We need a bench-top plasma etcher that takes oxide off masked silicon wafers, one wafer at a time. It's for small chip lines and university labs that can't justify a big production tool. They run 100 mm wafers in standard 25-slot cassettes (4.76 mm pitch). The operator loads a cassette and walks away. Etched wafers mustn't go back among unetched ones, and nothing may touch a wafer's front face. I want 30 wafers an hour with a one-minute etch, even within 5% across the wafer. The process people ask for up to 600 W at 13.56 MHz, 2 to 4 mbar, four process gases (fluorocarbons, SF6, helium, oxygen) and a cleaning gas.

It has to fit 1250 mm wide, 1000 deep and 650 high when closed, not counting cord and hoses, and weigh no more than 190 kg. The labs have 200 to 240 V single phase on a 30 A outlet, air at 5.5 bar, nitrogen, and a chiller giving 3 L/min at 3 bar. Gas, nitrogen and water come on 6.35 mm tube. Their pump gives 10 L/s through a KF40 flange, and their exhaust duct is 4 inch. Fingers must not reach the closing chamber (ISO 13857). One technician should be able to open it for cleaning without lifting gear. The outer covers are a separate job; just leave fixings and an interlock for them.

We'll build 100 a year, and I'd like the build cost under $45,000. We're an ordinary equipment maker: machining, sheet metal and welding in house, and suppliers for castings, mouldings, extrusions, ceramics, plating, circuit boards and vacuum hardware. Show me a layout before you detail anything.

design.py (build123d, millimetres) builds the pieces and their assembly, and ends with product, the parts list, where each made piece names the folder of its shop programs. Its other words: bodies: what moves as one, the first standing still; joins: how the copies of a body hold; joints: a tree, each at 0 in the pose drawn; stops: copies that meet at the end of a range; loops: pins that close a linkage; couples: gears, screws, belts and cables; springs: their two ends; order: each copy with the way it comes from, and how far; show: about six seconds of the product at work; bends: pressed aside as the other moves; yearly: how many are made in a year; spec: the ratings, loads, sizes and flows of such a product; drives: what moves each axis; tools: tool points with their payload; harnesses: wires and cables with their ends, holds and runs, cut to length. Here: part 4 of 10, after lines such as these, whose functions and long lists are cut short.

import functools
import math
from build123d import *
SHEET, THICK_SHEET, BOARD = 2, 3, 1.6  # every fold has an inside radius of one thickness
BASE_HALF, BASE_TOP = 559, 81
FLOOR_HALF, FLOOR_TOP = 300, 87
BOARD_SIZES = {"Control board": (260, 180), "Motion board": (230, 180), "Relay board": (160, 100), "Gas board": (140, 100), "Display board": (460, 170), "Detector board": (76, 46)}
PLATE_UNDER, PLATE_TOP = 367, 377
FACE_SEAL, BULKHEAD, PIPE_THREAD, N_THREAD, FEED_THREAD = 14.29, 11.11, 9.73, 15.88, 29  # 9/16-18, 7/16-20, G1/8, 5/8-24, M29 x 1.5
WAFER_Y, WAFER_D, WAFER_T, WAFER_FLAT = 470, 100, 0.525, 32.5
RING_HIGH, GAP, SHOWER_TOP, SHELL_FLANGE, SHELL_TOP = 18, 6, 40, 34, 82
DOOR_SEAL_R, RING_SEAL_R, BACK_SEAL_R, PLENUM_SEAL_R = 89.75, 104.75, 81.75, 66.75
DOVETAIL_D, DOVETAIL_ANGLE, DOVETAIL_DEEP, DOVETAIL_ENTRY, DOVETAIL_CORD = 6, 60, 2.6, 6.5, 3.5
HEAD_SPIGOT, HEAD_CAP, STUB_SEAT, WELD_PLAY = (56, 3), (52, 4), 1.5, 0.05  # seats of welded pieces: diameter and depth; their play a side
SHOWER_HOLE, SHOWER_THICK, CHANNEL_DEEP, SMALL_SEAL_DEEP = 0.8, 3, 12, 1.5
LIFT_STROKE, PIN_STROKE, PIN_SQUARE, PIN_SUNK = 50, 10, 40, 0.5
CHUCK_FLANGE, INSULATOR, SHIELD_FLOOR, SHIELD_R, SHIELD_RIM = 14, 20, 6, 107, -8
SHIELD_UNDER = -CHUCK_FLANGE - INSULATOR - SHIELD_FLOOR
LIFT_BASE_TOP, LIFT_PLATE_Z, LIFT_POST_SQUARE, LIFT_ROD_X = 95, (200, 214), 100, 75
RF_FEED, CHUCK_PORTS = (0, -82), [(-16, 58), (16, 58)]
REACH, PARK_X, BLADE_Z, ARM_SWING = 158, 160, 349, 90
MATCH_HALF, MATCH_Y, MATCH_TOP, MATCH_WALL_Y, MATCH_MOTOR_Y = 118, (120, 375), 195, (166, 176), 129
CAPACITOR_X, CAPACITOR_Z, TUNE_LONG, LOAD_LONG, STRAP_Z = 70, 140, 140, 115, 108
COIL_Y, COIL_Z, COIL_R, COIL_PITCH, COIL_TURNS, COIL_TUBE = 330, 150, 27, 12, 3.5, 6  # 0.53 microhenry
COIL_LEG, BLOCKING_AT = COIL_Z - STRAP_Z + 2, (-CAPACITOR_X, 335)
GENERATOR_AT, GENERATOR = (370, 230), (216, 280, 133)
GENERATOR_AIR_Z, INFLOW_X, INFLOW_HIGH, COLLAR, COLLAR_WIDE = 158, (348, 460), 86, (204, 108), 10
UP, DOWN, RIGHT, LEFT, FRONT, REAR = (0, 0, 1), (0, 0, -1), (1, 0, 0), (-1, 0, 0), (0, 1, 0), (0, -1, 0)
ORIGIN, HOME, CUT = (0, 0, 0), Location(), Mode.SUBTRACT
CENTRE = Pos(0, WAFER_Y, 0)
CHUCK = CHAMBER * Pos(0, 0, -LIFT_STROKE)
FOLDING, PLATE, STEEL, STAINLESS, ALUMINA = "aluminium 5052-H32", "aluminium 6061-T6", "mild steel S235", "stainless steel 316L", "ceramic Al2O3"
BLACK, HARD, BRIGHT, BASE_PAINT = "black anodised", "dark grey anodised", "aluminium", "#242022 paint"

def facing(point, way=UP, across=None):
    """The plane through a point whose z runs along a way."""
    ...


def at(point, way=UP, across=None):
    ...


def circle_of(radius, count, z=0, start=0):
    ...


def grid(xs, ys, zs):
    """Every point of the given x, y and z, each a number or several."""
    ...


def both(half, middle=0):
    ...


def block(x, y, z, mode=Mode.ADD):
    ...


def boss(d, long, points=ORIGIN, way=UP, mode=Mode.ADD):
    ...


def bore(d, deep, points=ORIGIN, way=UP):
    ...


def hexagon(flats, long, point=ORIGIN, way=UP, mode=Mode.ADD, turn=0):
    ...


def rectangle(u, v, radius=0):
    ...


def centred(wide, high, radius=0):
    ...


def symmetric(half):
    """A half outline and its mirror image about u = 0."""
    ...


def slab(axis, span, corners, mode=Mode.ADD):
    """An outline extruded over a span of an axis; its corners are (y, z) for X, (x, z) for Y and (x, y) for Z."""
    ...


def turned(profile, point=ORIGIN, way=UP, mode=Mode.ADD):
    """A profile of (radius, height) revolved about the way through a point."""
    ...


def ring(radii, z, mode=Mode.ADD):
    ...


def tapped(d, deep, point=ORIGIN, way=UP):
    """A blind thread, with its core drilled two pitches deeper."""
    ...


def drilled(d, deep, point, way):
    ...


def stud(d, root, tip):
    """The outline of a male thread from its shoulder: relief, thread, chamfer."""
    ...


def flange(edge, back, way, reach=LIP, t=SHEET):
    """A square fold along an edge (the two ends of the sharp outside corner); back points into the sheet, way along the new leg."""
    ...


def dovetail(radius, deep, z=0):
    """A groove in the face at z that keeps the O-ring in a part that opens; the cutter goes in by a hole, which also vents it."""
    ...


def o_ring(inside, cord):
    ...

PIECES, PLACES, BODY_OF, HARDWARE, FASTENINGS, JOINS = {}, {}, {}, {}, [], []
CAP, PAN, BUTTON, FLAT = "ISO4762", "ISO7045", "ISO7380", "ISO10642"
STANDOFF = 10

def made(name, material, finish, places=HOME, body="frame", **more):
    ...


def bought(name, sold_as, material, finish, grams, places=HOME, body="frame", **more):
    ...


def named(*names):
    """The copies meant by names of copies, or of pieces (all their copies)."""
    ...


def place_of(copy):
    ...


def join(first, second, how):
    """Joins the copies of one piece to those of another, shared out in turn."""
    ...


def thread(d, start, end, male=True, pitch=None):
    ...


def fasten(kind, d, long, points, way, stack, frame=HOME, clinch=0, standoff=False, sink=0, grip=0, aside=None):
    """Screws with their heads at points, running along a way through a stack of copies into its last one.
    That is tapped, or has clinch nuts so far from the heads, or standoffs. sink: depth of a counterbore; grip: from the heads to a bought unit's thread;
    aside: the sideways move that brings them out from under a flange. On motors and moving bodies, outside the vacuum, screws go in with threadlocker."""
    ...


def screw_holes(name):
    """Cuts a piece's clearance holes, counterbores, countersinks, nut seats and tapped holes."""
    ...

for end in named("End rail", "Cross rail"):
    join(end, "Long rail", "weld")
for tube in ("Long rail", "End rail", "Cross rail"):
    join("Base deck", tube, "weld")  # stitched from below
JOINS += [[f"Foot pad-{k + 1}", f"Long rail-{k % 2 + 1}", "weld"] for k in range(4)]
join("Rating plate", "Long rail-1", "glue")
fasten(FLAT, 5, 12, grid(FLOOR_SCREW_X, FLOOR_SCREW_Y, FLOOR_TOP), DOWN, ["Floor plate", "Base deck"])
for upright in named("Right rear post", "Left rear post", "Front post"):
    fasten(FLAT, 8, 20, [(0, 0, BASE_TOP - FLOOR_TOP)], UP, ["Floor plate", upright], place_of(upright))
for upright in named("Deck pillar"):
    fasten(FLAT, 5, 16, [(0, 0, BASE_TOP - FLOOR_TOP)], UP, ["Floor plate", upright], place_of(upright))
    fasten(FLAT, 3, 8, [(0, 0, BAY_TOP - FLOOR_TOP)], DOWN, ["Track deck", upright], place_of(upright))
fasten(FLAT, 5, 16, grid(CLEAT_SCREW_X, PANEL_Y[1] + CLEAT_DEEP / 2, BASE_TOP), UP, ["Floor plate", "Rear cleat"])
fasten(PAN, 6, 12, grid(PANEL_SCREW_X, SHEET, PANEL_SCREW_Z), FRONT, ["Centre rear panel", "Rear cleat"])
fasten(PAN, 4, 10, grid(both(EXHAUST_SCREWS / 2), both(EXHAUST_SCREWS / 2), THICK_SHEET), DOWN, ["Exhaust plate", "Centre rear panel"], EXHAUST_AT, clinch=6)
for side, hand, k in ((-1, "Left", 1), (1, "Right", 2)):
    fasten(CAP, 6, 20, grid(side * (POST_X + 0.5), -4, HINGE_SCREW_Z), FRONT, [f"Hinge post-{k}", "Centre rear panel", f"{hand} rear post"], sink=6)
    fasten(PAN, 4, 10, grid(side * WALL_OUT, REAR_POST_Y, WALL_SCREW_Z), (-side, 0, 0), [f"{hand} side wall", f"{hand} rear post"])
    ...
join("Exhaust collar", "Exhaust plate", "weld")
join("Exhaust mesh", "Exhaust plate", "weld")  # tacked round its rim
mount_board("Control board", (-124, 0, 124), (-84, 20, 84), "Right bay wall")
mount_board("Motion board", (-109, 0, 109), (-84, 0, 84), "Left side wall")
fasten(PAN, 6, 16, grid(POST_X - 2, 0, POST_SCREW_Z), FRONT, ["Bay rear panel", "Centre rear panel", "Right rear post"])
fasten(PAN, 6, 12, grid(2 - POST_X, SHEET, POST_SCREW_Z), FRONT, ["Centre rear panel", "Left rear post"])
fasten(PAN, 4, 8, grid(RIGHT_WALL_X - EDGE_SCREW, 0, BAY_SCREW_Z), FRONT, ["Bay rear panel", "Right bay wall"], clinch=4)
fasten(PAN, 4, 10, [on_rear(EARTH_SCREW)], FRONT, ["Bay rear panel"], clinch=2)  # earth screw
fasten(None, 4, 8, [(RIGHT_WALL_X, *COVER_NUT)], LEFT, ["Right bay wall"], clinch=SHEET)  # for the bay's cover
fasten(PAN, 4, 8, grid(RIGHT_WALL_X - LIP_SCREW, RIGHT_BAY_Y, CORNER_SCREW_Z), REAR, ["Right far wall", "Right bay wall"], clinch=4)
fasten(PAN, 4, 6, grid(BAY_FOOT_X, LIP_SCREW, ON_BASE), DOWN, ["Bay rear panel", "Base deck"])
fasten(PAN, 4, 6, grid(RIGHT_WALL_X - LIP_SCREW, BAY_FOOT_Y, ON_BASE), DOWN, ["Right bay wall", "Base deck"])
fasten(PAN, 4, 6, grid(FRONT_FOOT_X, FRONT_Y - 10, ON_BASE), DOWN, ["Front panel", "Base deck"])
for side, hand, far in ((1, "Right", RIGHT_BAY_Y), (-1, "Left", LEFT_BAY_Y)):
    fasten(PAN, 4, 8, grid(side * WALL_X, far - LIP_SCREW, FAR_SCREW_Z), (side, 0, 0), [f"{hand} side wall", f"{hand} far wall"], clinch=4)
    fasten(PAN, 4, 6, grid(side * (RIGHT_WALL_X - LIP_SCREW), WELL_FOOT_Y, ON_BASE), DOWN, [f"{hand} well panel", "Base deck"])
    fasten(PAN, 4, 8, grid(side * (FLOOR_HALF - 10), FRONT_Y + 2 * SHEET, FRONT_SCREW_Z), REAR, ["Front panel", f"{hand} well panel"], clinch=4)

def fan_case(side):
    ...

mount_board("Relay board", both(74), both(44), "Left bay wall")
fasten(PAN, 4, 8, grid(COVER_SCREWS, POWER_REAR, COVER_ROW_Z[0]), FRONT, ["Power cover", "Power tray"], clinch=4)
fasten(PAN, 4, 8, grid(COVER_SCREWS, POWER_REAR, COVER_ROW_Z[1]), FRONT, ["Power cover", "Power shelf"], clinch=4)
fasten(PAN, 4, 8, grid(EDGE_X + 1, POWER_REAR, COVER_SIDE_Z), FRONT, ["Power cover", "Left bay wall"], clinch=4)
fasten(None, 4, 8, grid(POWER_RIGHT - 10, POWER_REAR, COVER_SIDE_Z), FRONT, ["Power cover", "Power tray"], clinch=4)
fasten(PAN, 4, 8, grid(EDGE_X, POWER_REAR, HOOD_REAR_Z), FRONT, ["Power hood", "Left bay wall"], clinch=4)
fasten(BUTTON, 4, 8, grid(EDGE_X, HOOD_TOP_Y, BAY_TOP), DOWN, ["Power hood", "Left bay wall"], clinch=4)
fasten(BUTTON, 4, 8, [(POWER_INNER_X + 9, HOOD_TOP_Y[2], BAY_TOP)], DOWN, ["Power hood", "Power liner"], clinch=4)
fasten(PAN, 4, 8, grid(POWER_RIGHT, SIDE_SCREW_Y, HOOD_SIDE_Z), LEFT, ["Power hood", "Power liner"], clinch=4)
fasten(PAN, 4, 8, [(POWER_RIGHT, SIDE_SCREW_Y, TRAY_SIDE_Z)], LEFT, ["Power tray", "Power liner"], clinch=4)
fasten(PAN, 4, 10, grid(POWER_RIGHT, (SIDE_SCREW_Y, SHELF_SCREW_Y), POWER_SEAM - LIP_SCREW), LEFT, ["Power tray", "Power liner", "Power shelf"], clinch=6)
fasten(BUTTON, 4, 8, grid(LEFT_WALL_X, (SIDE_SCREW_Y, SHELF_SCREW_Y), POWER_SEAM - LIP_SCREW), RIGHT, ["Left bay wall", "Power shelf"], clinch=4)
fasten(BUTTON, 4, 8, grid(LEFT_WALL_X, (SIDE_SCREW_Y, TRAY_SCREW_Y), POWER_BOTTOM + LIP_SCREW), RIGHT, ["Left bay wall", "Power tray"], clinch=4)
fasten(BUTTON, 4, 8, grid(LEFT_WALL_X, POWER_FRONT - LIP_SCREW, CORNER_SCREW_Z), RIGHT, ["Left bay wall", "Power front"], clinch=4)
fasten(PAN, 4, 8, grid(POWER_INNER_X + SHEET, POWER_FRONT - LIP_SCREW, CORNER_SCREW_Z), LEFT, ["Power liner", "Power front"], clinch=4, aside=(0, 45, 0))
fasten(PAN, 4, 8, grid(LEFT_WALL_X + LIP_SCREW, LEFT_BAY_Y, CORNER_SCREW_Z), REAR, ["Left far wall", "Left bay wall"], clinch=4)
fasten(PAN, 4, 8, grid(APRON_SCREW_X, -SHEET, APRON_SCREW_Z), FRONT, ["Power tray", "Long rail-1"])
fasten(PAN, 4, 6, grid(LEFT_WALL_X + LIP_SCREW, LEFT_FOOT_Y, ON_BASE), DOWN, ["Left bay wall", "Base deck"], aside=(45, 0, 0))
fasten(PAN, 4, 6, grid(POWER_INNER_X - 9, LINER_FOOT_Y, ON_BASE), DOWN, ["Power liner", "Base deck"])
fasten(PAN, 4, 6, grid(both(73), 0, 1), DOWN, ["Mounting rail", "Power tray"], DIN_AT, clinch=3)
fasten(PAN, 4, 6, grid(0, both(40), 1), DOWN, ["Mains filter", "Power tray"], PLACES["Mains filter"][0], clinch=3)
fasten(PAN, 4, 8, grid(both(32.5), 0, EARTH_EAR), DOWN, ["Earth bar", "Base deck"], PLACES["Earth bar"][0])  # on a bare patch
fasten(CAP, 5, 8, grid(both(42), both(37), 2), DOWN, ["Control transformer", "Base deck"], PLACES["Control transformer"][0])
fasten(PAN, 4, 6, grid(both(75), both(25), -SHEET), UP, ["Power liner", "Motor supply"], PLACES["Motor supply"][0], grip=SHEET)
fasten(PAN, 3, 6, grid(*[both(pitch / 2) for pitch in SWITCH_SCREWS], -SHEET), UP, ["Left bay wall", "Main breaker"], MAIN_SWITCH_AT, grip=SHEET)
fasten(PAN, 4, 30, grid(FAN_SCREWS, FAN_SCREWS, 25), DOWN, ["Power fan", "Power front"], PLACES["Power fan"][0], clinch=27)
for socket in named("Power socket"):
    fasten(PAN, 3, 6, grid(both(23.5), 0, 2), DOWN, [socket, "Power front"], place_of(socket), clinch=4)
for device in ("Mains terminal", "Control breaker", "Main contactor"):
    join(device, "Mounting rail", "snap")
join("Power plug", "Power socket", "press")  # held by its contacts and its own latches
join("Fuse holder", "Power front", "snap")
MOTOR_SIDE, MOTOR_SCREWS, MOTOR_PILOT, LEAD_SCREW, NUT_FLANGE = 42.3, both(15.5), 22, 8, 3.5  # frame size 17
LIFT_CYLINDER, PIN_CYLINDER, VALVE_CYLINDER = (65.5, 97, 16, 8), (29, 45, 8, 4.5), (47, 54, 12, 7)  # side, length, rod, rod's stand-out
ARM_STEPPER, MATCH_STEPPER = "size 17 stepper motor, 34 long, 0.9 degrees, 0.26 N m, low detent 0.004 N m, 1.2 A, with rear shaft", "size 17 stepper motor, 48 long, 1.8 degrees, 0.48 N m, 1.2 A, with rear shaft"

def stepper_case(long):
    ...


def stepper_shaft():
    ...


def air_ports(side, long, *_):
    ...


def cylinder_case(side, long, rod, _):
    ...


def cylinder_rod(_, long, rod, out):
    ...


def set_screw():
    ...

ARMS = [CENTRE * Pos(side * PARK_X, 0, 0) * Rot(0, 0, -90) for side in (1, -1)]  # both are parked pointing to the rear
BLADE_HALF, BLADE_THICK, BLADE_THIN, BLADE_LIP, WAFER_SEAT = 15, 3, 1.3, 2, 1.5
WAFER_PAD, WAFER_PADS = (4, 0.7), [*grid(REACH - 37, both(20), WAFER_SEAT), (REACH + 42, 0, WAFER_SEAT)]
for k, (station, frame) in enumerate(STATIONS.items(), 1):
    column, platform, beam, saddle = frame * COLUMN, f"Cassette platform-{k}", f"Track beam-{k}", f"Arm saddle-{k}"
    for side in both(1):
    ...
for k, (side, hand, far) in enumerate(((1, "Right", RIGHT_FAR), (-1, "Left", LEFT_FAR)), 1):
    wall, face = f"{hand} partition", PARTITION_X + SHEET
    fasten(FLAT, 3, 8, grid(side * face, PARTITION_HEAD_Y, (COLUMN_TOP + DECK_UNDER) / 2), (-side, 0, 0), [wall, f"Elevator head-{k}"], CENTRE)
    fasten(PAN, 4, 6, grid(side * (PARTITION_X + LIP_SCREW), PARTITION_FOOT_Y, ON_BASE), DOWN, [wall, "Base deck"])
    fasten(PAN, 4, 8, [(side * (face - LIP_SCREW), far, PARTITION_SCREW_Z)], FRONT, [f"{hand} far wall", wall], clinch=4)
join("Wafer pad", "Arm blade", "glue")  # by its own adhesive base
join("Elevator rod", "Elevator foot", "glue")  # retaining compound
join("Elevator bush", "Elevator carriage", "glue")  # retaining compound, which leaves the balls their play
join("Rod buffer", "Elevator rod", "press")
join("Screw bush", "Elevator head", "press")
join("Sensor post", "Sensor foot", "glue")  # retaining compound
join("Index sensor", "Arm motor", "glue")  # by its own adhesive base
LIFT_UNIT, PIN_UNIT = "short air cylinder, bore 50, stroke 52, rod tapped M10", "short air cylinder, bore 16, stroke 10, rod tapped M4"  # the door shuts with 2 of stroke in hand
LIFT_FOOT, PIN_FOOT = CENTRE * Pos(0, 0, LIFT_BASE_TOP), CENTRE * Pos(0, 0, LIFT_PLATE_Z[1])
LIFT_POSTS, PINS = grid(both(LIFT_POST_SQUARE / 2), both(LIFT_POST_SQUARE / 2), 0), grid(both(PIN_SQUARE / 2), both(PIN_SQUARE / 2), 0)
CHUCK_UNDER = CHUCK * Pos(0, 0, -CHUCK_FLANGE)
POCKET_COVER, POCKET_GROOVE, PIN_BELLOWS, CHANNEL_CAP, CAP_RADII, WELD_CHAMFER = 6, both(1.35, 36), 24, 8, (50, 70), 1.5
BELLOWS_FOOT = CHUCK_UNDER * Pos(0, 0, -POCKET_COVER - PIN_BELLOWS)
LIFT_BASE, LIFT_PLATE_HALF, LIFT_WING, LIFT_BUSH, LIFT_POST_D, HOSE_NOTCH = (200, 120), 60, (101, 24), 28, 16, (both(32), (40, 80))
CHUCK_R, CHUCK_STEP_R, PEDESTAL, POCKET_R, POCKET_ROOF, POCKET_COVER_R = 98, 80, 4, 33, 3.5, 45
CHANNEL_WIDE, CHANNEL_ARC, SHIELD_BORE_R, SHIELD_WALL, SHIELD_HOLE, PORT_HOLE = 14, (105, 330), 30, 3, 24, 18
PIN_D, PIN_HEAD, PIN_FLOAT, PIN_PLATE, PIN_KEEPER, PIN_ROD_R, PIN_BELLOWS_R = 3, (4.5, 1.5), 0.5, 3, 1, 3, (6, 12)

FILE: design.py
POCKET_SPIGOT, KEEPER_Z, ROD_BUSH, BELLOWS_VENT, SETTING_HOLE, SETTING_AT = 1.5, 2, (8, 16), 1, 3, (0, -20)
COUPLING_R, COUPLING_FLATS, COUPLING_LONG, COUPLING_THREAD = 9, 10, 15.5, 9.5
ROD_FLANGE, ROD_NECK, ROD_BUTTON, T_SLOT, T_LIP = 3, (4, 4.1), (9.5, 2.9), (6.5, 12), 3  # neck and button: diameter, length; the slot's two widths
RF_THREAD, RF_THREAD_LONG, RF_SOCKET_HOLE, FEED_FLANGE, FEED_SCREWS, FEED_CABLE_AT = 4, 7, 8.5, 3, both(12.35), (32, 0, 43)  # 7-16 jack and plug, IEC 61169-4
GUARD_R, GUARD_LONG, GUARD_FLANGE, GUARD_BOLT_R = (18, 20), 17, (40, 3), 35
POCKET_VENT, POCKET_VENT_Z, POCKET_RISER, POCKET_RISER_Y = 5, 8, 6, 27
POCKET_VENTS = [(POCKET_VENT, CHUCK_STEP_R - POCKET_RISER_Y, (0, CHUCK_STEP_R, POCKET_VENT_Z), REAR), (POCKET_RISER, POCKET_VENT_Z + 3 - POCKET_ROOF, (0, POCKET_RISER_Y, POCKET_ROOF), UP)]
PIN_SEAT = CHUCK_UNDER * Pos(0, 0, KEEPER_Z + PIN_KEEPER)
INSULATOR_BOLT_R, SHIELD_BOLT_R, POCKET_BOLT_R, BUSH_BOLT_R, LIFT_BASE_BOLTS, LIFT_CYLINDER_BOLTS = 82, 94, 41.5, 19, (both(90), both(50)), both(46.5 / 2)


@made("Lift base", PLATE, BRIGHT, CENTRE)
def make_lift_base():
    with BuildPart() as piece:
        slab("Z", (FLOOR_TOP, LIFT_BASE_TOP), centred(*LIFT_BASE, 6))
        screw_holes("Lift base")
    return piece.part


@bought("Lift cylinder", LIFT_UNIT, "aluminium", BRIGHT, 695, LIFT_FOOT, threads=air_ports(*LIFT_CYLINDER))
def make_lift_cylinder():
    with BuildPart() as piece:
        cylinder_case(*LIFT_CYLINDER)
        screw_holes("Lift cylinder")
    return piece.part


@bought("Lift cylinder rod", LIFT_UNIT, "stainless steel", "stainless", 133, LIFT_FOOT, "electrode")
def make_lift_cylinder_rod():
    with BuildPart() as piece:
        cylinder_rod(*LIFT_CYLINDER)
        screw_holes("Lift cylinder rod")
    return piece.part


@bought("Lift guide rod", "hardened and ground shaft 16 x 180, one end tapped M8", "hardened shaft steel", "ground steel", 280, [LIFT_FOOT * Pos(x, 0, 0) for x in both(LIFT_ROD_X)])
def make_lift_guide_rod():
    with BuildPart() as piece:
        turned([(0, 0), (8, 0), (8, 179), (7, 180), (0, 180)])
        screw_holes("Lift guide rod")
    return piece.part


@bought("Lift bush", "round-flange linear ball bearing for a 16 shaft, 28 x 37", "bearing steel", "ground steel", 120, [PIN_FOOT * Pos(x, 0, 0) for x in both(LIFT_ROD_X)], "electrode")
def make_lift_bush():
    with BuildPart() as piece:
        turned([(8.02, -31), (14, -31), (14, 0), (24, 0), (24, 6), (8.02, 6)])
        screw_holes("Lift bush")
    return piece.part


@made("Lift plate", PLATE, BRIGHT, CENTRE, "electrode")
def make_lift_plate():
    with BuildPart() as piece:
        half, (tip, wide) = LIFT_PLATE_HALF, LIFT_WING
        slab("Z", LIFT_PLATE_Z, symmetric([(half, -half, 8), (tip, -wide, 8), (tip, wide, 8), (half, half, 8)]))
        bore(LIFT_BUSH + 0.05, LIFT_PLATE_Z[1] - LIFT_PLATE_Z[0], grid(both(LIFT_ROD_X), 0, LIFT_PLATE_Z[0]))
        slab("Z", LIFT_PLATE_Z, rectangle(*HOSE_NOTCH, 8), CUT)  # way for the coolant hoses
        screw_holes("Lift plate")
    return piece.part


@made("Lift post", PLATE, BRIGHT, [PIN_FOOT * Pos(p) for p in LIFT_POSTS], "electrode")
def make_lift_post():
    with BuildPart() as piece:
        boss(LIFT_POST_D, PLATE_TOP - LIFT_STROKE + SHIELD_UNDER - LIFT_PLATE_Z[1])
        screw_holes("Lift post")
    return piece.part


@made("RF shield", PLATE, "nickel", CHUCK, "electrode")
def make_rf_shield():
    with BuildPart() as piece:
        floor, inside = SHIELD_UNDER + SHIELD_FLOOR, SHIELD_R - SHIELD_WALL
        rim = [(SHIELD_R, SHIELD_RIM - 0.5), (SHIELD_R - 0.5, SHIELD_RIM), (inside, SHIELD_RIM)]  # lifts the contact fingers
        turned([(SHIELD_BORE_R, SHIELD_UNDER), (SHIELD_R, SHIELD_UNDER), *rim, (inside, floor), (SHIELD_BORE_R, floor)])
        bore(SHIELD_HOLE, SHIELD_FLOOR, [(*p, SHIELD_UNDER) for p in (RF_FEED, *CHUCK_PORTS)])
        screw_holes("RF shield")
    return piece.part


def flanged_tube(radii, long, rim, thick):
    turned([(radii[0], -long), (radii[1], -long), (radii[1], -thick), (rim, -thick), (rim, 0), (radii[0], 0)])


@made("Bellows guard", PLATE, BRIGHT, CHUCK * Pos(0, 0, SHIELD_UNDER), "electrode")
def make_bellows_guard():
    """Shuts the shield round the live bellows; only the insulating coupling comes out."""
    with BuildPart() as piece:
        flanged_tube(GUARD_R, GUARD_LONG, *GUARD_FLANGE)
        screw_holes("Bellows guard")
    return piece.part


@made("Insulating disc", "PEI", "#c08a30 plastic", CHUCK_UNDER, "electrode")
def make_insulating_disc():
    with BuildPart() as piece:
        ring((POCKET_COVER_R + 2, SHIELD_R - SHIELD_WALL - 0.2), (-INSULATOR, 0))
        bore(PORT_HOLE, INSULATOR, [(*p, 0) for p in CHUCK_PORTS], DOWN)
        bore(RF_SOCKET_HOLE, INSULATOR, (*RF_FEED, 0), DOWN)
        screw_holes("Insulating disc")
    return piece.part


@made("Lower electrode", PLATE, HARD, CHUCK, "electrode", threads=[thread(RF_THREAD, (*RF_FEED, -CHUCK_FLANGE), (*RF_FEED, RF_THREAD_LONG - CHUCK_FLANGE), False)])
def make_lower_electrode():
    """Wafer chuck and chamber door; it is finished and lapped with its cap welded in, and the RF socket's seat stays bare."""
    with BuildPart() as piece:
        under, seat, pedestal = -CHUCK_FLANGE, RING_HIGH - PEDESTAL, WAFER_D / 2 - 1.5
        turned([(0, POCKET_ROOF), (POCKET_R, POCKET_ROOF), (POCKET_R, under), (CHUCK_R, under), (CHUCK_R, 0), (CHUCK_STEP_R, 0), (CHUCK_STEP_R, seat),
                (pedestal, seat), (pedestal, RING_HIGH), (0, RING_HIGH)])
        dovetail(DOOR_SEAL_R, -DOVETAIL_DEEP)
        ring(CAP_RADII, (under, under + CHANNEL_CAP), CUT)
        with BuildSketch(Plane.XY.offset(under + CHANNEL_CAP)):  # coolant channel from port to port
            with BuildLine(mode=Mode.PRIVATE):
                course = CenterArc((0, 0), sum(CAP_RADII) / 2, *CHANNEL_ARC)
            SlotArc(course, CHANNEL_WIDE)
        extrude(amount=CHANNEL_DEEP, mode=CUT)
        bore(PIN_D + 0.3, RING_HIGH, PINS)
        for vent in POCKET_VENTS:  # between the channel's ends: the pins' pocket is pumped and vented past the wafer
            drilled(*vent)
        tapped(RF_THREAD, RF_THREAD_LONG, (*RF_FEED, under))
        screw_holes("Lower electrode")
    return piece.part


@made("Channel cap", PLATE, BRIGHT, CHUCK_UNDER, "electrode")
def make_channel_cap():
    with BuildPart() as piece:
        ring((CAP_RADII[0] + WELD_PLAY, CAP_RADII[1] - WELD_PLAY), (0, CHANNEL_CAP))
        chamfer(piece.edges().group_by(Axis.Z)[0].filter_by(GeomType.CIRCLE), WELD_CHAMFER)
        bore(PIPE_THREAD, CHANNEL_CAP, [(*p, 0) for p in CHUCK_PORTS])
    return piece.part


@made("Wafer ring", ALUMINA, "#efe9da ceramic", CHUCK * Pos(0, 0, RING_HIGH - PEDESTAL), "electrode")
def make_wafer_ring():
    """Wafer pocket 100; its slope centres the wafer."""
    with BuildPart() as piece:
        pocket, inside, ledge, top = WAFER_D / 2 + 0.25, WAFER_D / 2 - 1.3, PEDESTAL - 0.1, PEDESTAL + 2
        turned([(inside, 0), (CHUCK_STEP_R, 0), (CHUCK_STEP_R, top - 0.5), (CHUCK_STEP_R - 0.5, top), (pocket + 1.5, top), (pocket, ledge + 0.7), (pocket, ledge), (inside, ledge)])
    return piece.part


@bought("Door seal", "ORING 176x3.5", "rubber FKM", "black rubber", 10, CHUCK * Pos(0, 0, DOVETAIL_CORD / 2 - DOVETAIL_DEEP), "electrode")
def make_door_seal():
    with BuildPart() as piece:
        o_ring(176, DOVETAIL_CORD)
    return piece.part


@made("Pocket cover", STAINLESS, "stainless", CHUCK_UNDER, "electrode")
def make_pocket_cover():
    """Its spigot centres the rod's bush in the pocket."""
    with BuildPart() as piece:
        seat, spigot = ROD_BUSH[0] / 2, POCKET_R - 0.03
        turned([(seat, -POCKET_COVER), (POCKET_COVER_R, -POCKET_COVER), (POCKET_COVER_R, 0), (spigot, 0), (spigot, POCKET_SPIGOT), (seat, POCKET_SPIGOT)])
        ring(POCKET_GROOVE, (-SMALL_SEAL_DEEP, 0), CUT)
        bore(BELLOWS_VENT, POCKET_COVER + POCKET_SPIGOT, (PIN_BELLOWS_R[0] - BELLOWS_VENT / 2, 0, -POCKET_COVER))
        drilled(SETTING_HOLE, 3, (*SETTING_AT, POCKET_SPIGOT), DOWN)
        screw_holes("Pocket cover")
    return piece.part


@bought("Rod bush", "dry-running PEEK sleeve bush 6 x 8 x 16", "PEEK", "#b8a888 plastic", 0.5, CHUCK_UNDER * Pos(0, 0, POCKET_SPIGOT), "electrode")
def make_rod_bush():
    with BuildPart() as piece:
        ring((PIN_ROD_R + 0.03, ROD_BUSH[0] / 2 + 0.02), (-ROD_BUSH[1], 0))
    return piece.part


@bought("Pocket seal", "ORING 70x2", "rubber FKM", "black rubber", 1.3, CHUCK_UNDER * Pos(0, 0, -0.75), "electrode")
def make_pocket_seal():
    with BuildPart() as piece:
        o_ring(70, 2)
    return piece.part


@made("Pin bellows", STAINLESS, "stainless", BELLOWS_FOOT, "electrode")
def make_pin_bellows():
    with BuildPart() as piece:
        ring(PIN_BELLOWS_R, (0, PIN_BELLOWS))  # the envelope of its welded diaphragms
    return piece.part


@made("Pin rod", STAINLESS, "stainless", BELLOWS_FOOT, "pins")
def make_pin_rod():
    with BuildPart() as piece:
        rim, top, neck, button = PIN_BELLOWS_R[1], PIN_BELLOWS + POCKET_COVER + KEEPER_Z, ROD_NECK[0] / 2, ROD_BUTTON[0] / 2
        chin = -ROD_FLANGE - ROD_NECK[1]
        turned([(0, chin - ROD_BUTTON[1]), (button, chin - ROD_BUTTON[1]), (button, chin), (neck, chin), (neck, -ROD_FLANGE), (rim, -ROD_FLANGE), (rim, 0), (PIN_ROD_R, 0), (PIN_ROD_R, top), (0, top)])
        screw_holes("Pin rod")
    return piece.part


@made("Pin keeper", STAINLESS, "stainless", CHUCK_UNDER * Pos(0, 0, KEEPER_Z), "pins")
def make_pin_keeper():
    with BuildPart() as piece:
        boss(2 * (POCKET_R - 1), PIN_KEEPER)
        bore(SETTING_HOLE, PIN_KEEPER, (*SETTING_AT, 0))
        screw_holes("Pin keeper")
    return piece.part


@made("Pin plate", STAINLESS, "stainless", PIN_SEAT, "pins")
def make_pin_plate():
    """The pins' heads float between it and the keeper, so the electrode alone guides them.
    A dowel through the setting hole into the cover clocks it, and takes the torque, while its screw is tightened."""
    with BuildPart() as piece:
        boss(2 * (POCKET_R - 1), PIN_PLATE)
        bore(PIN_D + 2 * PIN_FLOAT - 0.2, PIN_PLATE, PINS)
        bore(PIN_HEAD[0] + 2 * PIN_FLOAT, PIN_HEAD[1] + 0.1, PINS)
        bore(SETTING_HOLE, PIN_PLATE, (*SETTING_AT, 0))
        screw_holes("Pin plate")
    return piece.part


@made("Lift pin", ALUMINA, "#efe9da ceramic", [PIN_SEAT * Pos(p) for p in PINS], "pins")
def make_lift_pin():
    with BuildPart() as piece:
        long, (head, high) = CHUCK_FLANGE + RING_HIGH - KEEPER_Z - PIN_KEEPER - PIN_SUNK, PIN_HEAD
        turned([(0, 0), (head / 2, 0), (head / 2, high), (PIN_D / 2, high), (PIN_D / 2, long, 0.8), (0, long)])
    return piece.part


@made("Pin coupling", "PEI", "#c08a30 plastic", BELLOWS_FOOT * Pos(0, 0, -ROD_FLANGE - 1), "pins", threads=[thread(4, -COUPLING_LONG - 1.4, -COUPLING_LONG - COUPLING_THREAD)])
def make_pin_coupling():
    """Keeps RF from the pin cylinder. The rod's button slides into its T-slot and floats 1.25 each way: no side load or torque reaches rod and bellows."""
    with BuildPart() as piece:
        turned([*stud(4, -COUPLING_LONG, -COUPLING_LONG - COUPLING_THREAD)[::-1], (COUPLING_R, -COUPLING_LONG), (COUPLING_R, 0), (0, 0)])
        for side in (1, -1):
            block(both(COUPLING_R), (side * COUPLING_FLATS / 2, side * COUPLING_R), (-COUPLING_LONG / 2, 0), CUT)
        block(both(T_SLOT[0] / 2), both(COUPLING_R), (-T_LIP, 0), CUT)
        block(both(T_SLOT[1] / 2), both(COUPLING_R), (-2 * T_LIP, -T_LIP), CUT)
    return piece.part


@bought("Pin cylinder", PIN_UNIT, "aluminium", BRIGHT, 81, PIN_FOOT, "electrode", threads=air_ports(*PIN_CYLINDER))
def make_pin_cylinder():
    with BuildPart() as piece:
        cylinder_case(*PIN_CYLINDER)
        screw_holes("Pin cylinder")
    return piece.part


@bought("Pin cylinder rod", PIN_UNIT, "stainless steel", "stainless", 14, PIN_FOOT, "pins", threads=[thread(4, 49.5, 39.5, False)])
def make_pin_cylinder_rod():
    with BuildPart() as piece:
        cylinder_rod(*PIN_CYLINDER)
        bore(4, 10, (0, 0, 39.5))
        for side in (1, -1):  # 6 across its flats
            block(both(4), (side * 3, side * 4), (46, 49.5), CUT)
    return piece.part


@bought("Reed switch", "cylinder reed switch for a 5.2 groove, 18 long, with its clamp", "PBT-GF30", "black plastic", 1,
        [LIFT_FOOT * Pos(-LIFT_CYLINDER[0] / 2, 0, z) for z in both(LIFT_STROKE / 2, 47)]
        + [PIN_FOOT * Rot(0, 0, turn) * Pos(-PIN_CYLINDER[0] / 2, 0, z) for turn, z in zip((180, 0), both(PIN_STROKE / 2, PIN_CYLINDER[1] / 2))],
        ["frame", "frame", "electrode", "electrode"])
def make_reed_switch():
    """Each pair stands one stroke apart; on the pin cylinder that takes both grooves."""
    with BuildPart() as piece:
        block(both(3), both(2.6), both(9))
    return piece.part


@bought("Wafer", "silicon wafer 100 x 0.525", "crystal silicon", "#59607a paint", 9.6, ARMS[0] * Pos(REACH, 0, BLADE_Z + WAFER_SEAT), "send arm", prop=True)
def make_wafer():
    with BuildPart() as piece:
        boss(WAFER_D, WAFER_T)
        block((-WAFER_D, -math.sqrt(WAFER_D ** 2 - WAFER_FLAT ** 2) / 2), both(WAFER_FLAT), (0, WAFER_T), CUT)
    return piece.part


fasten(CAP, 5, 10, grid(*LIFT_BASE_BOLTS, LIFT_BASE_TOP - 3.2), DOWN, ["Lift base", "Floor plate"], CENTRE, sink=3.2)
fasten(FLAT, 8, 20, grid(LIFT_CYLINDER_BOLTS, LIFT_CYLINDER_BOLTS, FLOOR_TOP), UP, ["Lift base", "Lift cylinder"], CENTRE, grip=8)
fasten(CAP, 10, 16, [(0, 0, -10.5)], DOWN, ["Lift plate", "Lift cylinder rod"], PIN_FOOT, sink=10.5, grip=3.5)
fasten(CAP, 3, 50, grid(both(9), both(9), PIN_CYLINDER[1]), DOWN, ["Pin cylinder", "Lift plate"], PIN_FOOT)
for k, x in enumerate(both(LIFT_ROD_X), 1):
    fasten(FLAT, 8, 20, [(x, 0, FLOOR_TOP)], UP, ["Lift base", f"Lift guide rod-{k}"], CENTRE, grip=8)
    fasten(CAP, 4, 12, circle_of(BUSH_BOLT_R, 4, 6, 45), DOWN, [f"Lift bush-{k}", "Lift plate"], place_of(f"Lift bush-{k}"))
for k, (x, y, _) in enumerate(LIFT_POSTS, 1):
    fasten(CAP, 6, 30, [(x, y, LIFT_PLATE_Z[0])], UP, ["Lift plate", f"Lift post-{k}"], CENTRE)
    fasten(FLAT, 5, 16, [(x, y, SHIELD_UNDER + SHIELD_FLOOR)], DOWN, ["RF shield", f"Lift post-{k}"], CHUCK)
fasten(CAP, 5, 16, circle_of(INSULATOR_BOLT_R, 4, -8, 45), UP, ["Insulating disc", "Lower electrode"], CHUCK_UNDER, sink=INSULATOR - 8)
fasten(CAP, 5, 16, circle_of(SHIELD_BOLT_R, 4, SHIELD_UNDER, 18), UP, ["RF shield", "Insulating disc"], CHUCK)
fasten(FLAT, 3, 8, circle_of(GUARD_BOLT_R, 3, SHIELD_UNDER - GUARD_FLANGE[1], 90), UP, ["Bellows guard", "RF shield"], CHUCK)
fasten(CAP, 3, 12, circle_of(POCKET_BOLT_R, 6, -POCKET_COVER), UP, ["Pocket cover", "Lower electrode"], CHUCK_UNDER)
fasten(FLAT, 3, 12, [(0, 0, PIN_PLATE)], DOWN, ["Pin plate", "Pin keeper", "Pin rod"], PIN_SEAT)
JOINS += [[reed, cylinder, "clamp"] for reed, cylinder in zip(named("Reed switch"), ["Lift cylinder-1"] * 2 + ["Pin cylinder-1"] * 2)]
join("Channel cap", "Lower electrode", "weld")  # in its chamfers, then faced with the electrode
join("Pin bellows", "Pocket cover", "weld")
join("Rod bush", "Pocket cover", "press")
join("Wafer ring", "Lower electrode", "rests")
JOINS += [["Wafer-1", pad, "rests"] for pad in named("Wafer pad")[:len(WAFER_PADS)]]

# ---------------------------------------------------------------- RF generator, matching network and air valves
MATCH_FLOOR, COIL_HALF = FLOOR_TOP + SHEET, COIL_PITCH * COIL_TURNS / 2
TUNE_AT, LOAD_AT = (at((x, MATCH_WALL_Y[1], CAPACITOR_Z), FRONT) for x in (CAPACITOR_X, -CAPACITOR_X))
MATCH_MOTORS, TUNERS = [at((x, MATCH_MOTOR_Y, CAPACITOR_Z), FRONT, UP) for x in (CAPACITOR_X, -CAPACITOR_X)], ["tune", "load"]
TUNE_UNIT, LOAD_UNIT = "flange-mounted variable vacuum capacitor, 2000 pF 3 kV", "flange-mounted variable vacuum capacitor, 500 pF 8 kV"
COIL_FEET = [(-COIL_HALF, COIL_Y - COIL_R, STRAP_Z), (COIL_HALF, COIL_Y + COIL_R, STRAP_Z)]
GENERATOR_JACK = at((GENERATOR_AT[0] + 90, GENERATOR_AT[1] - GENERATOR[1] / 2, FLOOR_TOP + 60), REAR, UP)
MATCH_JACKS = [(CAPACITOR_X, 345, MATCH_TOP + SHEET), (*BLOCKING_AT, MATCH_TOP + SHEET)]  # in, out
STRAP_TOP, BLOCKING_HIGH, INPUT_POST, OUTPUT_POST, RF_POST_D = STRAP_Z + SHEET, 25, 67, 36, 10
INPUT_AT, OUTPUT_AT = Pos(*MATCH_JACKS[0][:2], STRAP_TOP), Pos(*BLOCKING_AT, STRAP_TOP + BLOCKING_HIGH)
DETECTOR, DETECTOR_PLUG = Pos(MATCH_JACKS[0]) * at((0, 0, -STANDOFF), DOWN), -23
GENERATOR_INLET, GENERATOR_PORT = (42, -GENERATOR[1] / 2, 28), (45, -GENERATOR[1] / 2, 110)
BULKHEAD_SCREW_X, PLATE_SCREW_X, MATCH_SCREW_Y, CAPACITOR_BOLT_R = (-100, 0, 100), (-80, 0, 80), (200, 275, 350), 19
GENERATOR_SCREW_X, GENERATOR_SCREW_Y, GENERATOR_FOOT, JACK_SCREWS = 85, GENERATOR[1] / 2 + 7, 3, both(9.1)
KEEPER_R, KEEPER_RIM, KEEPER_HIGH = 4, (6.5, 2), 5.2
# The output, 1.7 kV peak and 14 A, goes by a PTFE coax that lies in a level loop over the cover and follows the lift without a sliding contact
FEED_JACKS, FEED_HOLE = [at(MATCH_JACKS[1], UP, LEFT), CHUCK * at((*RF_FEED, SHIELD_UNDER), DOWN, REAR)], 21

# The fan blows 7 l/s onto the coil and past both capacitors, through holes small enough to keep the RF in: the coil's 35 W warm it by 40 K
MATCH_FAN, MATCH_FAN_AT, MATCH_FAN_SCREWS = 80, (-2, 318, MATCH_TOP + SHEET), both(71.5 / 2)
MATCH_VENT, MATCH_VENT_PITCH, MATCH_OUTLET_AT, MATCH_OUTLETS = 6, 8, (226, 150), (10, 6)


@made("Match tray", FOLDING, BRIGHT)
def make_match_tray():
    with BuildPart() as piece:
        block(both(MATCH_HALF), MATCH_Y, (FLOOR_TOP, MATCH_FLOOR))
        flange(grid(both(MATCH_HALF - 4.5), MATCH_Y[1], FLOOR_TOP), REAR, UP, MATCH_TOP - FLOOR_TOP)
        for side in (1, -1):
            flange(grid(side * MATCH_HALF, (MATCH_WALL_Y[1] + 6, MATCH_Y[1] - 4.5), FLOOR_TOP), (-side, 0, 0), UP)
        screw_holes("Match tray")
    return piece.part


@made("Match bulkhead", PLATE, BRIGHT)
def make_match_bulkhead():
    with BuildPart() as piece:
        slab("Y", MATCH_WALL_Y, symmetric([(MATCH_HALF, MATCH_FLOOR), (MATCH_HALF, MATCH_TOP, 3)]))
        bore(12, 10, grid(both(CAPACITOR_X), MATCH_WALL_Y[0], CAPACITOR_Z), FRONT)
        screw_holes("Match bulkhead")
    return piece.part


@made("Match motor plate", PLATE, BRIGHT)
def make_match_motor_plate():
    with BuildPart() as piece:
        slab("Y", (MATCH_MOTOR_Y, MATCH_MOTOR_Y + 8), symmetric([(CAPACITOR_X + 25, MATCH_FLOOR), (CAPACITOR_X + 25, CAPACITOR_Z + 25, 5)]))
        bore(MOTOR_PILOT + 0.1, 8, grid(both(CAPACITOR_X), MATCH_MOTOR_Y, CAPACITOR_Z), FRONT)
        screw_holes("Match motor plate")
    return piece.part


@made("Match cover", FOLDING, BRIGHT)
def make_match_cover():
    with BuildPart() as piece:
        span = (MATCH_WALL_Y[0], MATCH_Y[1])
        block(both(MATCH_HALF + SHEET), span, (MATCH_TOP, MATCH_TOP + SHEET))
        for side in (1, -1):
            flange(grid(side * (MATCH_HALF + SHEET), span, MATCH_TOP + SHEET), (-side, 0, 0), DOWN, MATCH_TOP - MATCH_FLOOR)
            with Locations(facing((side * MATCH_HALF, *MATCH_OUTLET_AT), (side, 0, 0))), GridLocations(MATCH_VENT_PITCH, MATCH_VENT_PITCH, *MATCH_OUTLETS):
                bore(MATCH_VENT, SHEET)
        inlets = [spot.position for spot in GridLocations(MATCH_VENT_PITCH, MATCH_VENT_PITCH, 9, 9).local_locations]
        bore(MATCH_VENT, SHEET, [p + MATCH_FAN_AT for p in inlets if MATCH_FAN / 5 < p.length < MATCH_FAN / 2 - 4], DOWN)
        bore(16, SHEET, MATCH_JACKS[0], DOWN)
        bore(FEED_HOLE, SHEET, MATCH_JACKS[1], DOWN)
        slab("Z", (MATCH_TOP, MATCH_TOP + SHEET), rectangle(both(5.5, MATCH_JACKS[0][0] + DETECTOR_PLUG), both(8, MATCH_JACKS[0][1]), 2), CUT)
        screw_holes("Match cover")
    return piece.part


@bought("Match fan", "fan 80 x 25, 24 V 2.4 W, 24 l/s, 60 Pa, with tacho", "PBT-GF30", "black plastic", 85, Pos(MATCH_FAN_AT))
def make_match_fan():
    with BuildPart() as piece:
        fan_case(MATCH_FAN)
        screw_holes("Match fan")
    return piece.part


def capacitor(d, long):
    turned([(3.05, 0), (d / 2, 0), (d / 2, 0.4 * long), (0.45 * d, 0.4 * long), (0.45 * d, 0.7 * long), (d / 2, 0.7 * long), (d / 2, long), (0, long), (0, 30), (3.05, 30)])


def strap(side, y, corners, foot):
    """A copper shelf for one foot of the coil, folded up against a capacitor's end."""
    tab = both(10, side * CAPACITOR_X)
    slab("Z", (STRAP_Z, STRAP_Z + SHEET), [(side * x, v) for x, v in [(CAPACITOR_X - 10, y + 6), (CAPACITOR_X - 10, y), (CAPACITOR_X + 10, y), *corners]])
    flange(grid(tab, y, STRAP_Z), FRONT, UP, CAPACITOR_Z + 10 - STRAP_Z)
    bore(COIL_TUBE + 0.1, SHEET, foot)


@bought("Tune capacitor", TUNE_UNIT, "copper and ceramic", "silver", 1648, TUNE_AT)
def make_tune_capacitor():
    with BuildPart() as piece:
        capacitor(73, TUNE_LONG)
        screw_holes("Tune capacitor")
    return piece.part


@bought("Tune capacitor shaft", TUNE_UNIT, "stainless steel", "stainless", 11, TUNE_AT, "tune")
def make_tune_capacitor_shaft():
    with BuildPart() as piece:
        boss(6, 50, (0, 0, -20))
    return piece.part


@bought("Load capacitor", LOAD_UNIT, "copper and ceramic", "silver", 763, LOAD_AT)
def make_load_capacitor():
    with BuildPart() as piece:
        capacitor(55, LOAD_LONG)
        screw_holes("Load capacitor")
    return piece.part


@bought("Load capacitor shaft", LOAD_UNIT, "stainless steel", "stainless", 11, LOAD_AT, "load")
def make_load_capacitor_shaft():
    with BuildPart() as piece:
        boss(6, 50, (0, 0, -20))
    return piece.part


@bought("Match motor", MATCH_STEPPER, "laminated steel", "black paint", 350, MATCH_MOTORS)
def make_match_motor():
    """A capacitor's screw takes up to 0.2 N m."""
    with BuildPart() as piece:
        stepper_case(48)
        bore(5.1, 50, (0, 0, -48))
        screw_holes("Match motor")
    return piece.part


@bought("Match motor shaft", MATCH_STEPPER, "stainless steel 303", "ground steel", 13, MATCH_MOTORS, TUNERS)
def make_match_motor_shaft():
    with BuildPart() as piece:
        stepper_shaft()
        boss(5, 62, way=DOWN)
    return piece.part


@bought("Position sensor", "ten-turn hollow-shaft potentiometer 10k for a 5 mm rear shaft, adhesive base", "PBT-GF30", "blue plastic", 18, [motor * at((0, 0, -48), DOWN) for motor in MATCH_MOTORS])
def make_position_sensor():
    """Tells a capacitor's setting at power-up, for the ignition preset and the ends of its range."""
    with BuildPart() as piece:
        ring((2.6, 11), (0, 20))
    return piece.part


@bought("Match coupling", "beam coupling 16 x 22 for set screws, bores 5 and 6", "aluminium", BRIGHT, 10, [m * Pos(0, 0, 14) for m in MATCH_MOTORS], TUNERS, threads=[thread(4, (8, 0, z), (3, 0, z), False) for z in (5, 17.5)])
def make_match_coupling():
    with BuildPart() as piece:
        turned([(2.5, 0), (8, 0), (8, 22), (3, 22), (3, 11.5), (2.5, 11.5)])
        bore(4, 8, grid(0, 0, (5, 17.5)), RIGHT)
    return piece.part


@bought("Coupling set screw", "ISO4026 M4x6", "steel", "stainless", 0.4, [m * at(p, RIGHT) for p in ((8, 0, 19), (9, 0, 31.5)) for m in MATCH_MOTORS], TUNERS * 2)
def make_coupling_set_screw():
    with BuildPart() as piece:
        set_screw()
    return piece.part


@made("Tune strap", "copper", "silver")
def make_tune_strap():
    with BuildPart() as piece:
        y, (x, foot, _) = MATCH_WALL_Y[1] + TUNE_LONG, COIL_FEET[1]
        strap(1, y, [(CAPACITOR_X + 10, foot + 8), (x - 9, foot + 8), (x - 9, foot - 12), (CAPACITOR_X - 25, foot - 12)], COIL_FEET[1])
        screw_holes("Tune strap")
    return piece.part


@made("Load strap", "copper", "silver")
def make_load_strap():
    with BuildPart() as piece:
        y, foot, far = MATCH_WALL_Y[1] + LOAD_LONG, COIL_FEET[0][1], BLOCKING_AT[1] + 16
        strap(-1, y, [(CAPACITOR_X + 10, far), (42, far), (42, foot + 12), (COIL_HALF - 9, foot + 12), (COIL_HALF - 9, y + 6)], COIL_FEET[0])
        screw_holes("Load strap")
    return piece.part


@made("Match coil", "copper", "silver", Pos(0, COIL_Y, COIL_Z))
def make_match_coil():
    with BuildPart() as piece:
        turns = facing((-COIL_HALF, 0, 0), RIGHT, REAR) * Edge.make_helix(COIL_PITCH, 2 * COIL_HALF, COIL_R, lefthand=True)
        with BuildSketch(Plane(origin=turns @ 0, z_dir=UP)):
            Circle(COIL_TUBE / 2)
        sweep(path=turns, is_frenet=True)
        boss(COIL_TUBE, COIL_LEG, [(-COIL_HALF, -COIL_R, -COIL_LEG), (COIL_HALF, COIL_R, -COIL_LEG)])
    return piece.part


@bought("Blocking capacitor", "NP0 multilayer RF power capacitor 1000 pF 5 kV, 25 A at 13.56 MHz, ends tapped M4, 30 x 25", "ceramic", "#b0603a ceramic", 60, Pos(*BLOCKING_AT, STRAP_TOP), threads=[thread(4, BLOCKING_HIGH, BLOCKING_HIGH - 6, False)])
def make_blocking_capacitor():
    with BuildPart() as piece:
        turned([(0, 0), (6, 0), (6, 3), (15, 3, 2), (15, 22, 2), (6, 22), (6, BLOCKING_HIGH), (0, BLOCKING_HIGH)])
        bore(4, 6, (0, 0, BLOCKING_HIGH), DOWN)
        screw_holes("Blocking capacitor")
    return piece.part


@made("Input post", "brass C360", "silver", INPUT_AT)
def make_input_post():
    """Leads the generator's current from the jack through the detector to the tune capacitor."""
    with BuildPart() as piece:
        boss(RF_POST_D, INPUT_POST)
        tapped(4, 8, (0, 0, INPUT_POST), DOWN)
        screw_holes("Input post")
    return piece.part


@made("Output post", "brass C360", "silver", OUTPUT_AT)
def make_output_post():
    with BuildPart() as piece:
        boss(RF_POST_D, OUTPUT_POST)
        tapped(4, 8)
        tapped(4, 8, (0, 0, OUTPUT_POST), DOWN)
    return piece.part


@bought("Post stud", "ROD M4x12", "brass", "brass", 1, OUTPUT_AT * Pos(0, 0, 6.5))
def make_post_stud():
    with BuildPart() as piece:
        boss(4, 12, way=DOWN)
    return piece.part


@bought("RF socket", "silvered louvre contact socket for a 3 mm pin, 35 A, stud M4", "brass", "silver", 5,
        [INPUT_AT * Pos(0, 0, INPUT_POST), OUTPUT_AT * Pos(0, 0, OUTPUT_POST), CHUCK_UNDER * at((*RF_FEED, 0), DOWN)], ["frame", "frame", "electrode"], threads=[thread(4, 0, -6)])
def make_rf_socket():
    """A jack's rear pin plugs in once, at assembly, and then stands still."""
    with BuildPart() as piece:
        turned([(0, -6), (2, -6), (2, 0), (3.4, 0), (3.4, 14), (2, 14), (1.5, 13), (1.5, 4), (0, 4)])
        hexagon(7, 4)
    return piece.part


@made("Detector board", "FR4", "green", DETECTOR)
def make_detector_board():
    """Compares the input's voltage and current; its phase and magnitude errors steer the two capacitors."""
    with BuildPart() as piece:
        slab("Z", (0, BOARD), centred(*BOARD_SIZES["Detector board"], 2))
        bore(13, BOARD)
        screw_holes("Detector board")
    return piece.part


@bought("Current pick-up", "RF current transformer, 2 x 15 turns on a ferrite ring 21 x 13 x 7", "ferrite NiZn", "dark grey ceramic", 8, DETECTOR * Pos(0, 0, BOARD))
def make_current_pick_up():
    with BuildPart() as piece:
        turned(rectangle((6.5, 10.5), (0, 7), 0.8))
    return piece.part


@bought("N jack", "N jack with square flange, 50 ohm", "brass", "nickel", 32, Pos(MATCH_JACKS[0]), threads=[thread(N_THREAD, 8, 17)])
def make_n_jack():
    with BuildPart() as piece:
        slab("Z", (0, 2), rectangle(both(12.7), both(12.7), 3))
        turned([(0, -12), (1.5, -12), (1.5, -4), (7.5, -4), (7.5, 2), (7, 2), (7, 8), (N_THREAD / 2, 8), (N_THREAD / 2, 17), (7, 17), (7, 18.5), (4.2, 18.5), (4.2, 9.3), (0, 9.3)])
        screw_holes("N jack")
    return piece.part


@bought("Feed jack", "7-16 jack with square flange and 3 mm rear pin, 50 ohm, 2.7 kV", "brass", "silver", 90, FEED_JACKS, ["frame", "electrode"], threads=[thread(FEED_THREAD, 10, 20)])
def make_feed_jack():
    with BuildPart() as piece:
        slab("Z", (0, FEED_FLANGE), centred(32, 32, 3))
        turned([(0, -18), (1.5, -18), (1.5, -4), (10, -4), (10, 0), (13.5, 0), (13.5, 10), (FEED_THREAD / 2, 10), (FEED_THREAD / 2, 20), (11.25, 20), (11.25, 11.8), (0, 11.8)])
        screw_holes("Feed jack")
    return piece.part


@bought("Feed plug", "right-angle 7-16 plug for RG-393 coax, 50 ohm, 2.7 kV", "brass", "nickel", 170, FEED_JACKS, ["frame", "electrode"], threads=[thread(FEED_THREAD, 11, 20, False)])
def make_feed_plug():
    with BuildPart() as piece:
        reach, _, axis = FEED_CABLE_AT
        hexagon(32, 21, (0, 0, 11), turn=30)
        bore(FEED_THREAD, 20)
        block(both(11), both(11), both(11, axis))
        boss(14, reach, (0, 0, axis), RIGHT)
    return piece.part


@bought("N plug", "right-angle N plug for 10.3 coax, 50 ohm", "brass", "nickel", 60, [Pos(MATCH_JACKS[0]) * Rot(0, 0, -60), GENERATOR_JACK], threads=[thread(N_THREAD, 10, 17, False)])
def make_n_plug():
    with BuildPart() as piece:
        turned([(N_THREAD / 2, 10), (10, 10), (10, 26), (0, 26), (0, 19), (N_THREAD / 2, 19)])
        block(both(8), both(8), (26, 42))
        boss(13, 26, (0, 0, 34), RIGHT)
    return piece.part


@bought("RF generator", "RF generator 13.56 MHz 1000 W, 200 to 240 V, air cooled, 216 x 280 x 133, with slotted feet", "aluminium sheet and electronics", "dark grey paint", 14000, Pos(*GENERATOR_AT, FLOOR_TOP), threads=[thread(N_THREAD, *grid(90, (-GENERATOR[1] / 2 - 8, -GENERATOR[1] / 2 - 17), 60))])
def make_rf_generator():
    with BuildPart() as piece:
        wide, deep, high = GENERATOR
        block(both(wide / 2), both(deep / 2 + 14), (0, GENERATOR_FOOT))
        for x in both(GENERATOR_SCREW_X):  # the front foot's open slots
            slab("Z", (0, GENERATOR_FOOT), rectangle(both(KEEPER_R + 0.25, x), (GENERATOR_SCREW_Y - KEEPER_R - 1, deep), KEEPER_R), CUT)
        slab("Y", both(deep / 2), symmetric([(wide / 2, GENERATOR_FOOT), (wide / 2, high, 4)]))
        boss(N_THREAD, 17, (90, -deep / 2, 60), REAR)  # N jack
        bore(88, 2, (-30, -deep / 2, 68), FRONT)  # fan
        block(both(COLLAR[0] / 2 - COLLAR_WIDE), (deep / 2 - 2, deep / 2), both(COLLAR[1] / 2 - COLLAR_WIDE, GENERATOR_AIR_Z - FLOOR_TOP), CUT)  # intake
        for (x, y, z), half in ((GENERATOR_INLET, (15, 19)), (GENERATOR_PORT, (15.5, 6))):  # C20 inlet, 9-way D socket
            slab("Y", (y - 3, y), rectangle(both(half[0], x), both(half[1], z), 2))
        screw_holes("RF generator")
    return piece.part


@made("Generator spacer", PLATE, BRIGHT, Pos(GENERATOR_AT[0] + GENERATOR_SCREW_X, GENERATOR_AT[1], BASE_TOP))
def make_generator_spacer():
    with BuildPart() as piece:
        block(both(10), both(GENERATOR[1] / 2 + 14), (0, FLOOR_TOP - BASE_TOP))
        screw_holes("Generator spacer")
    return piece.part
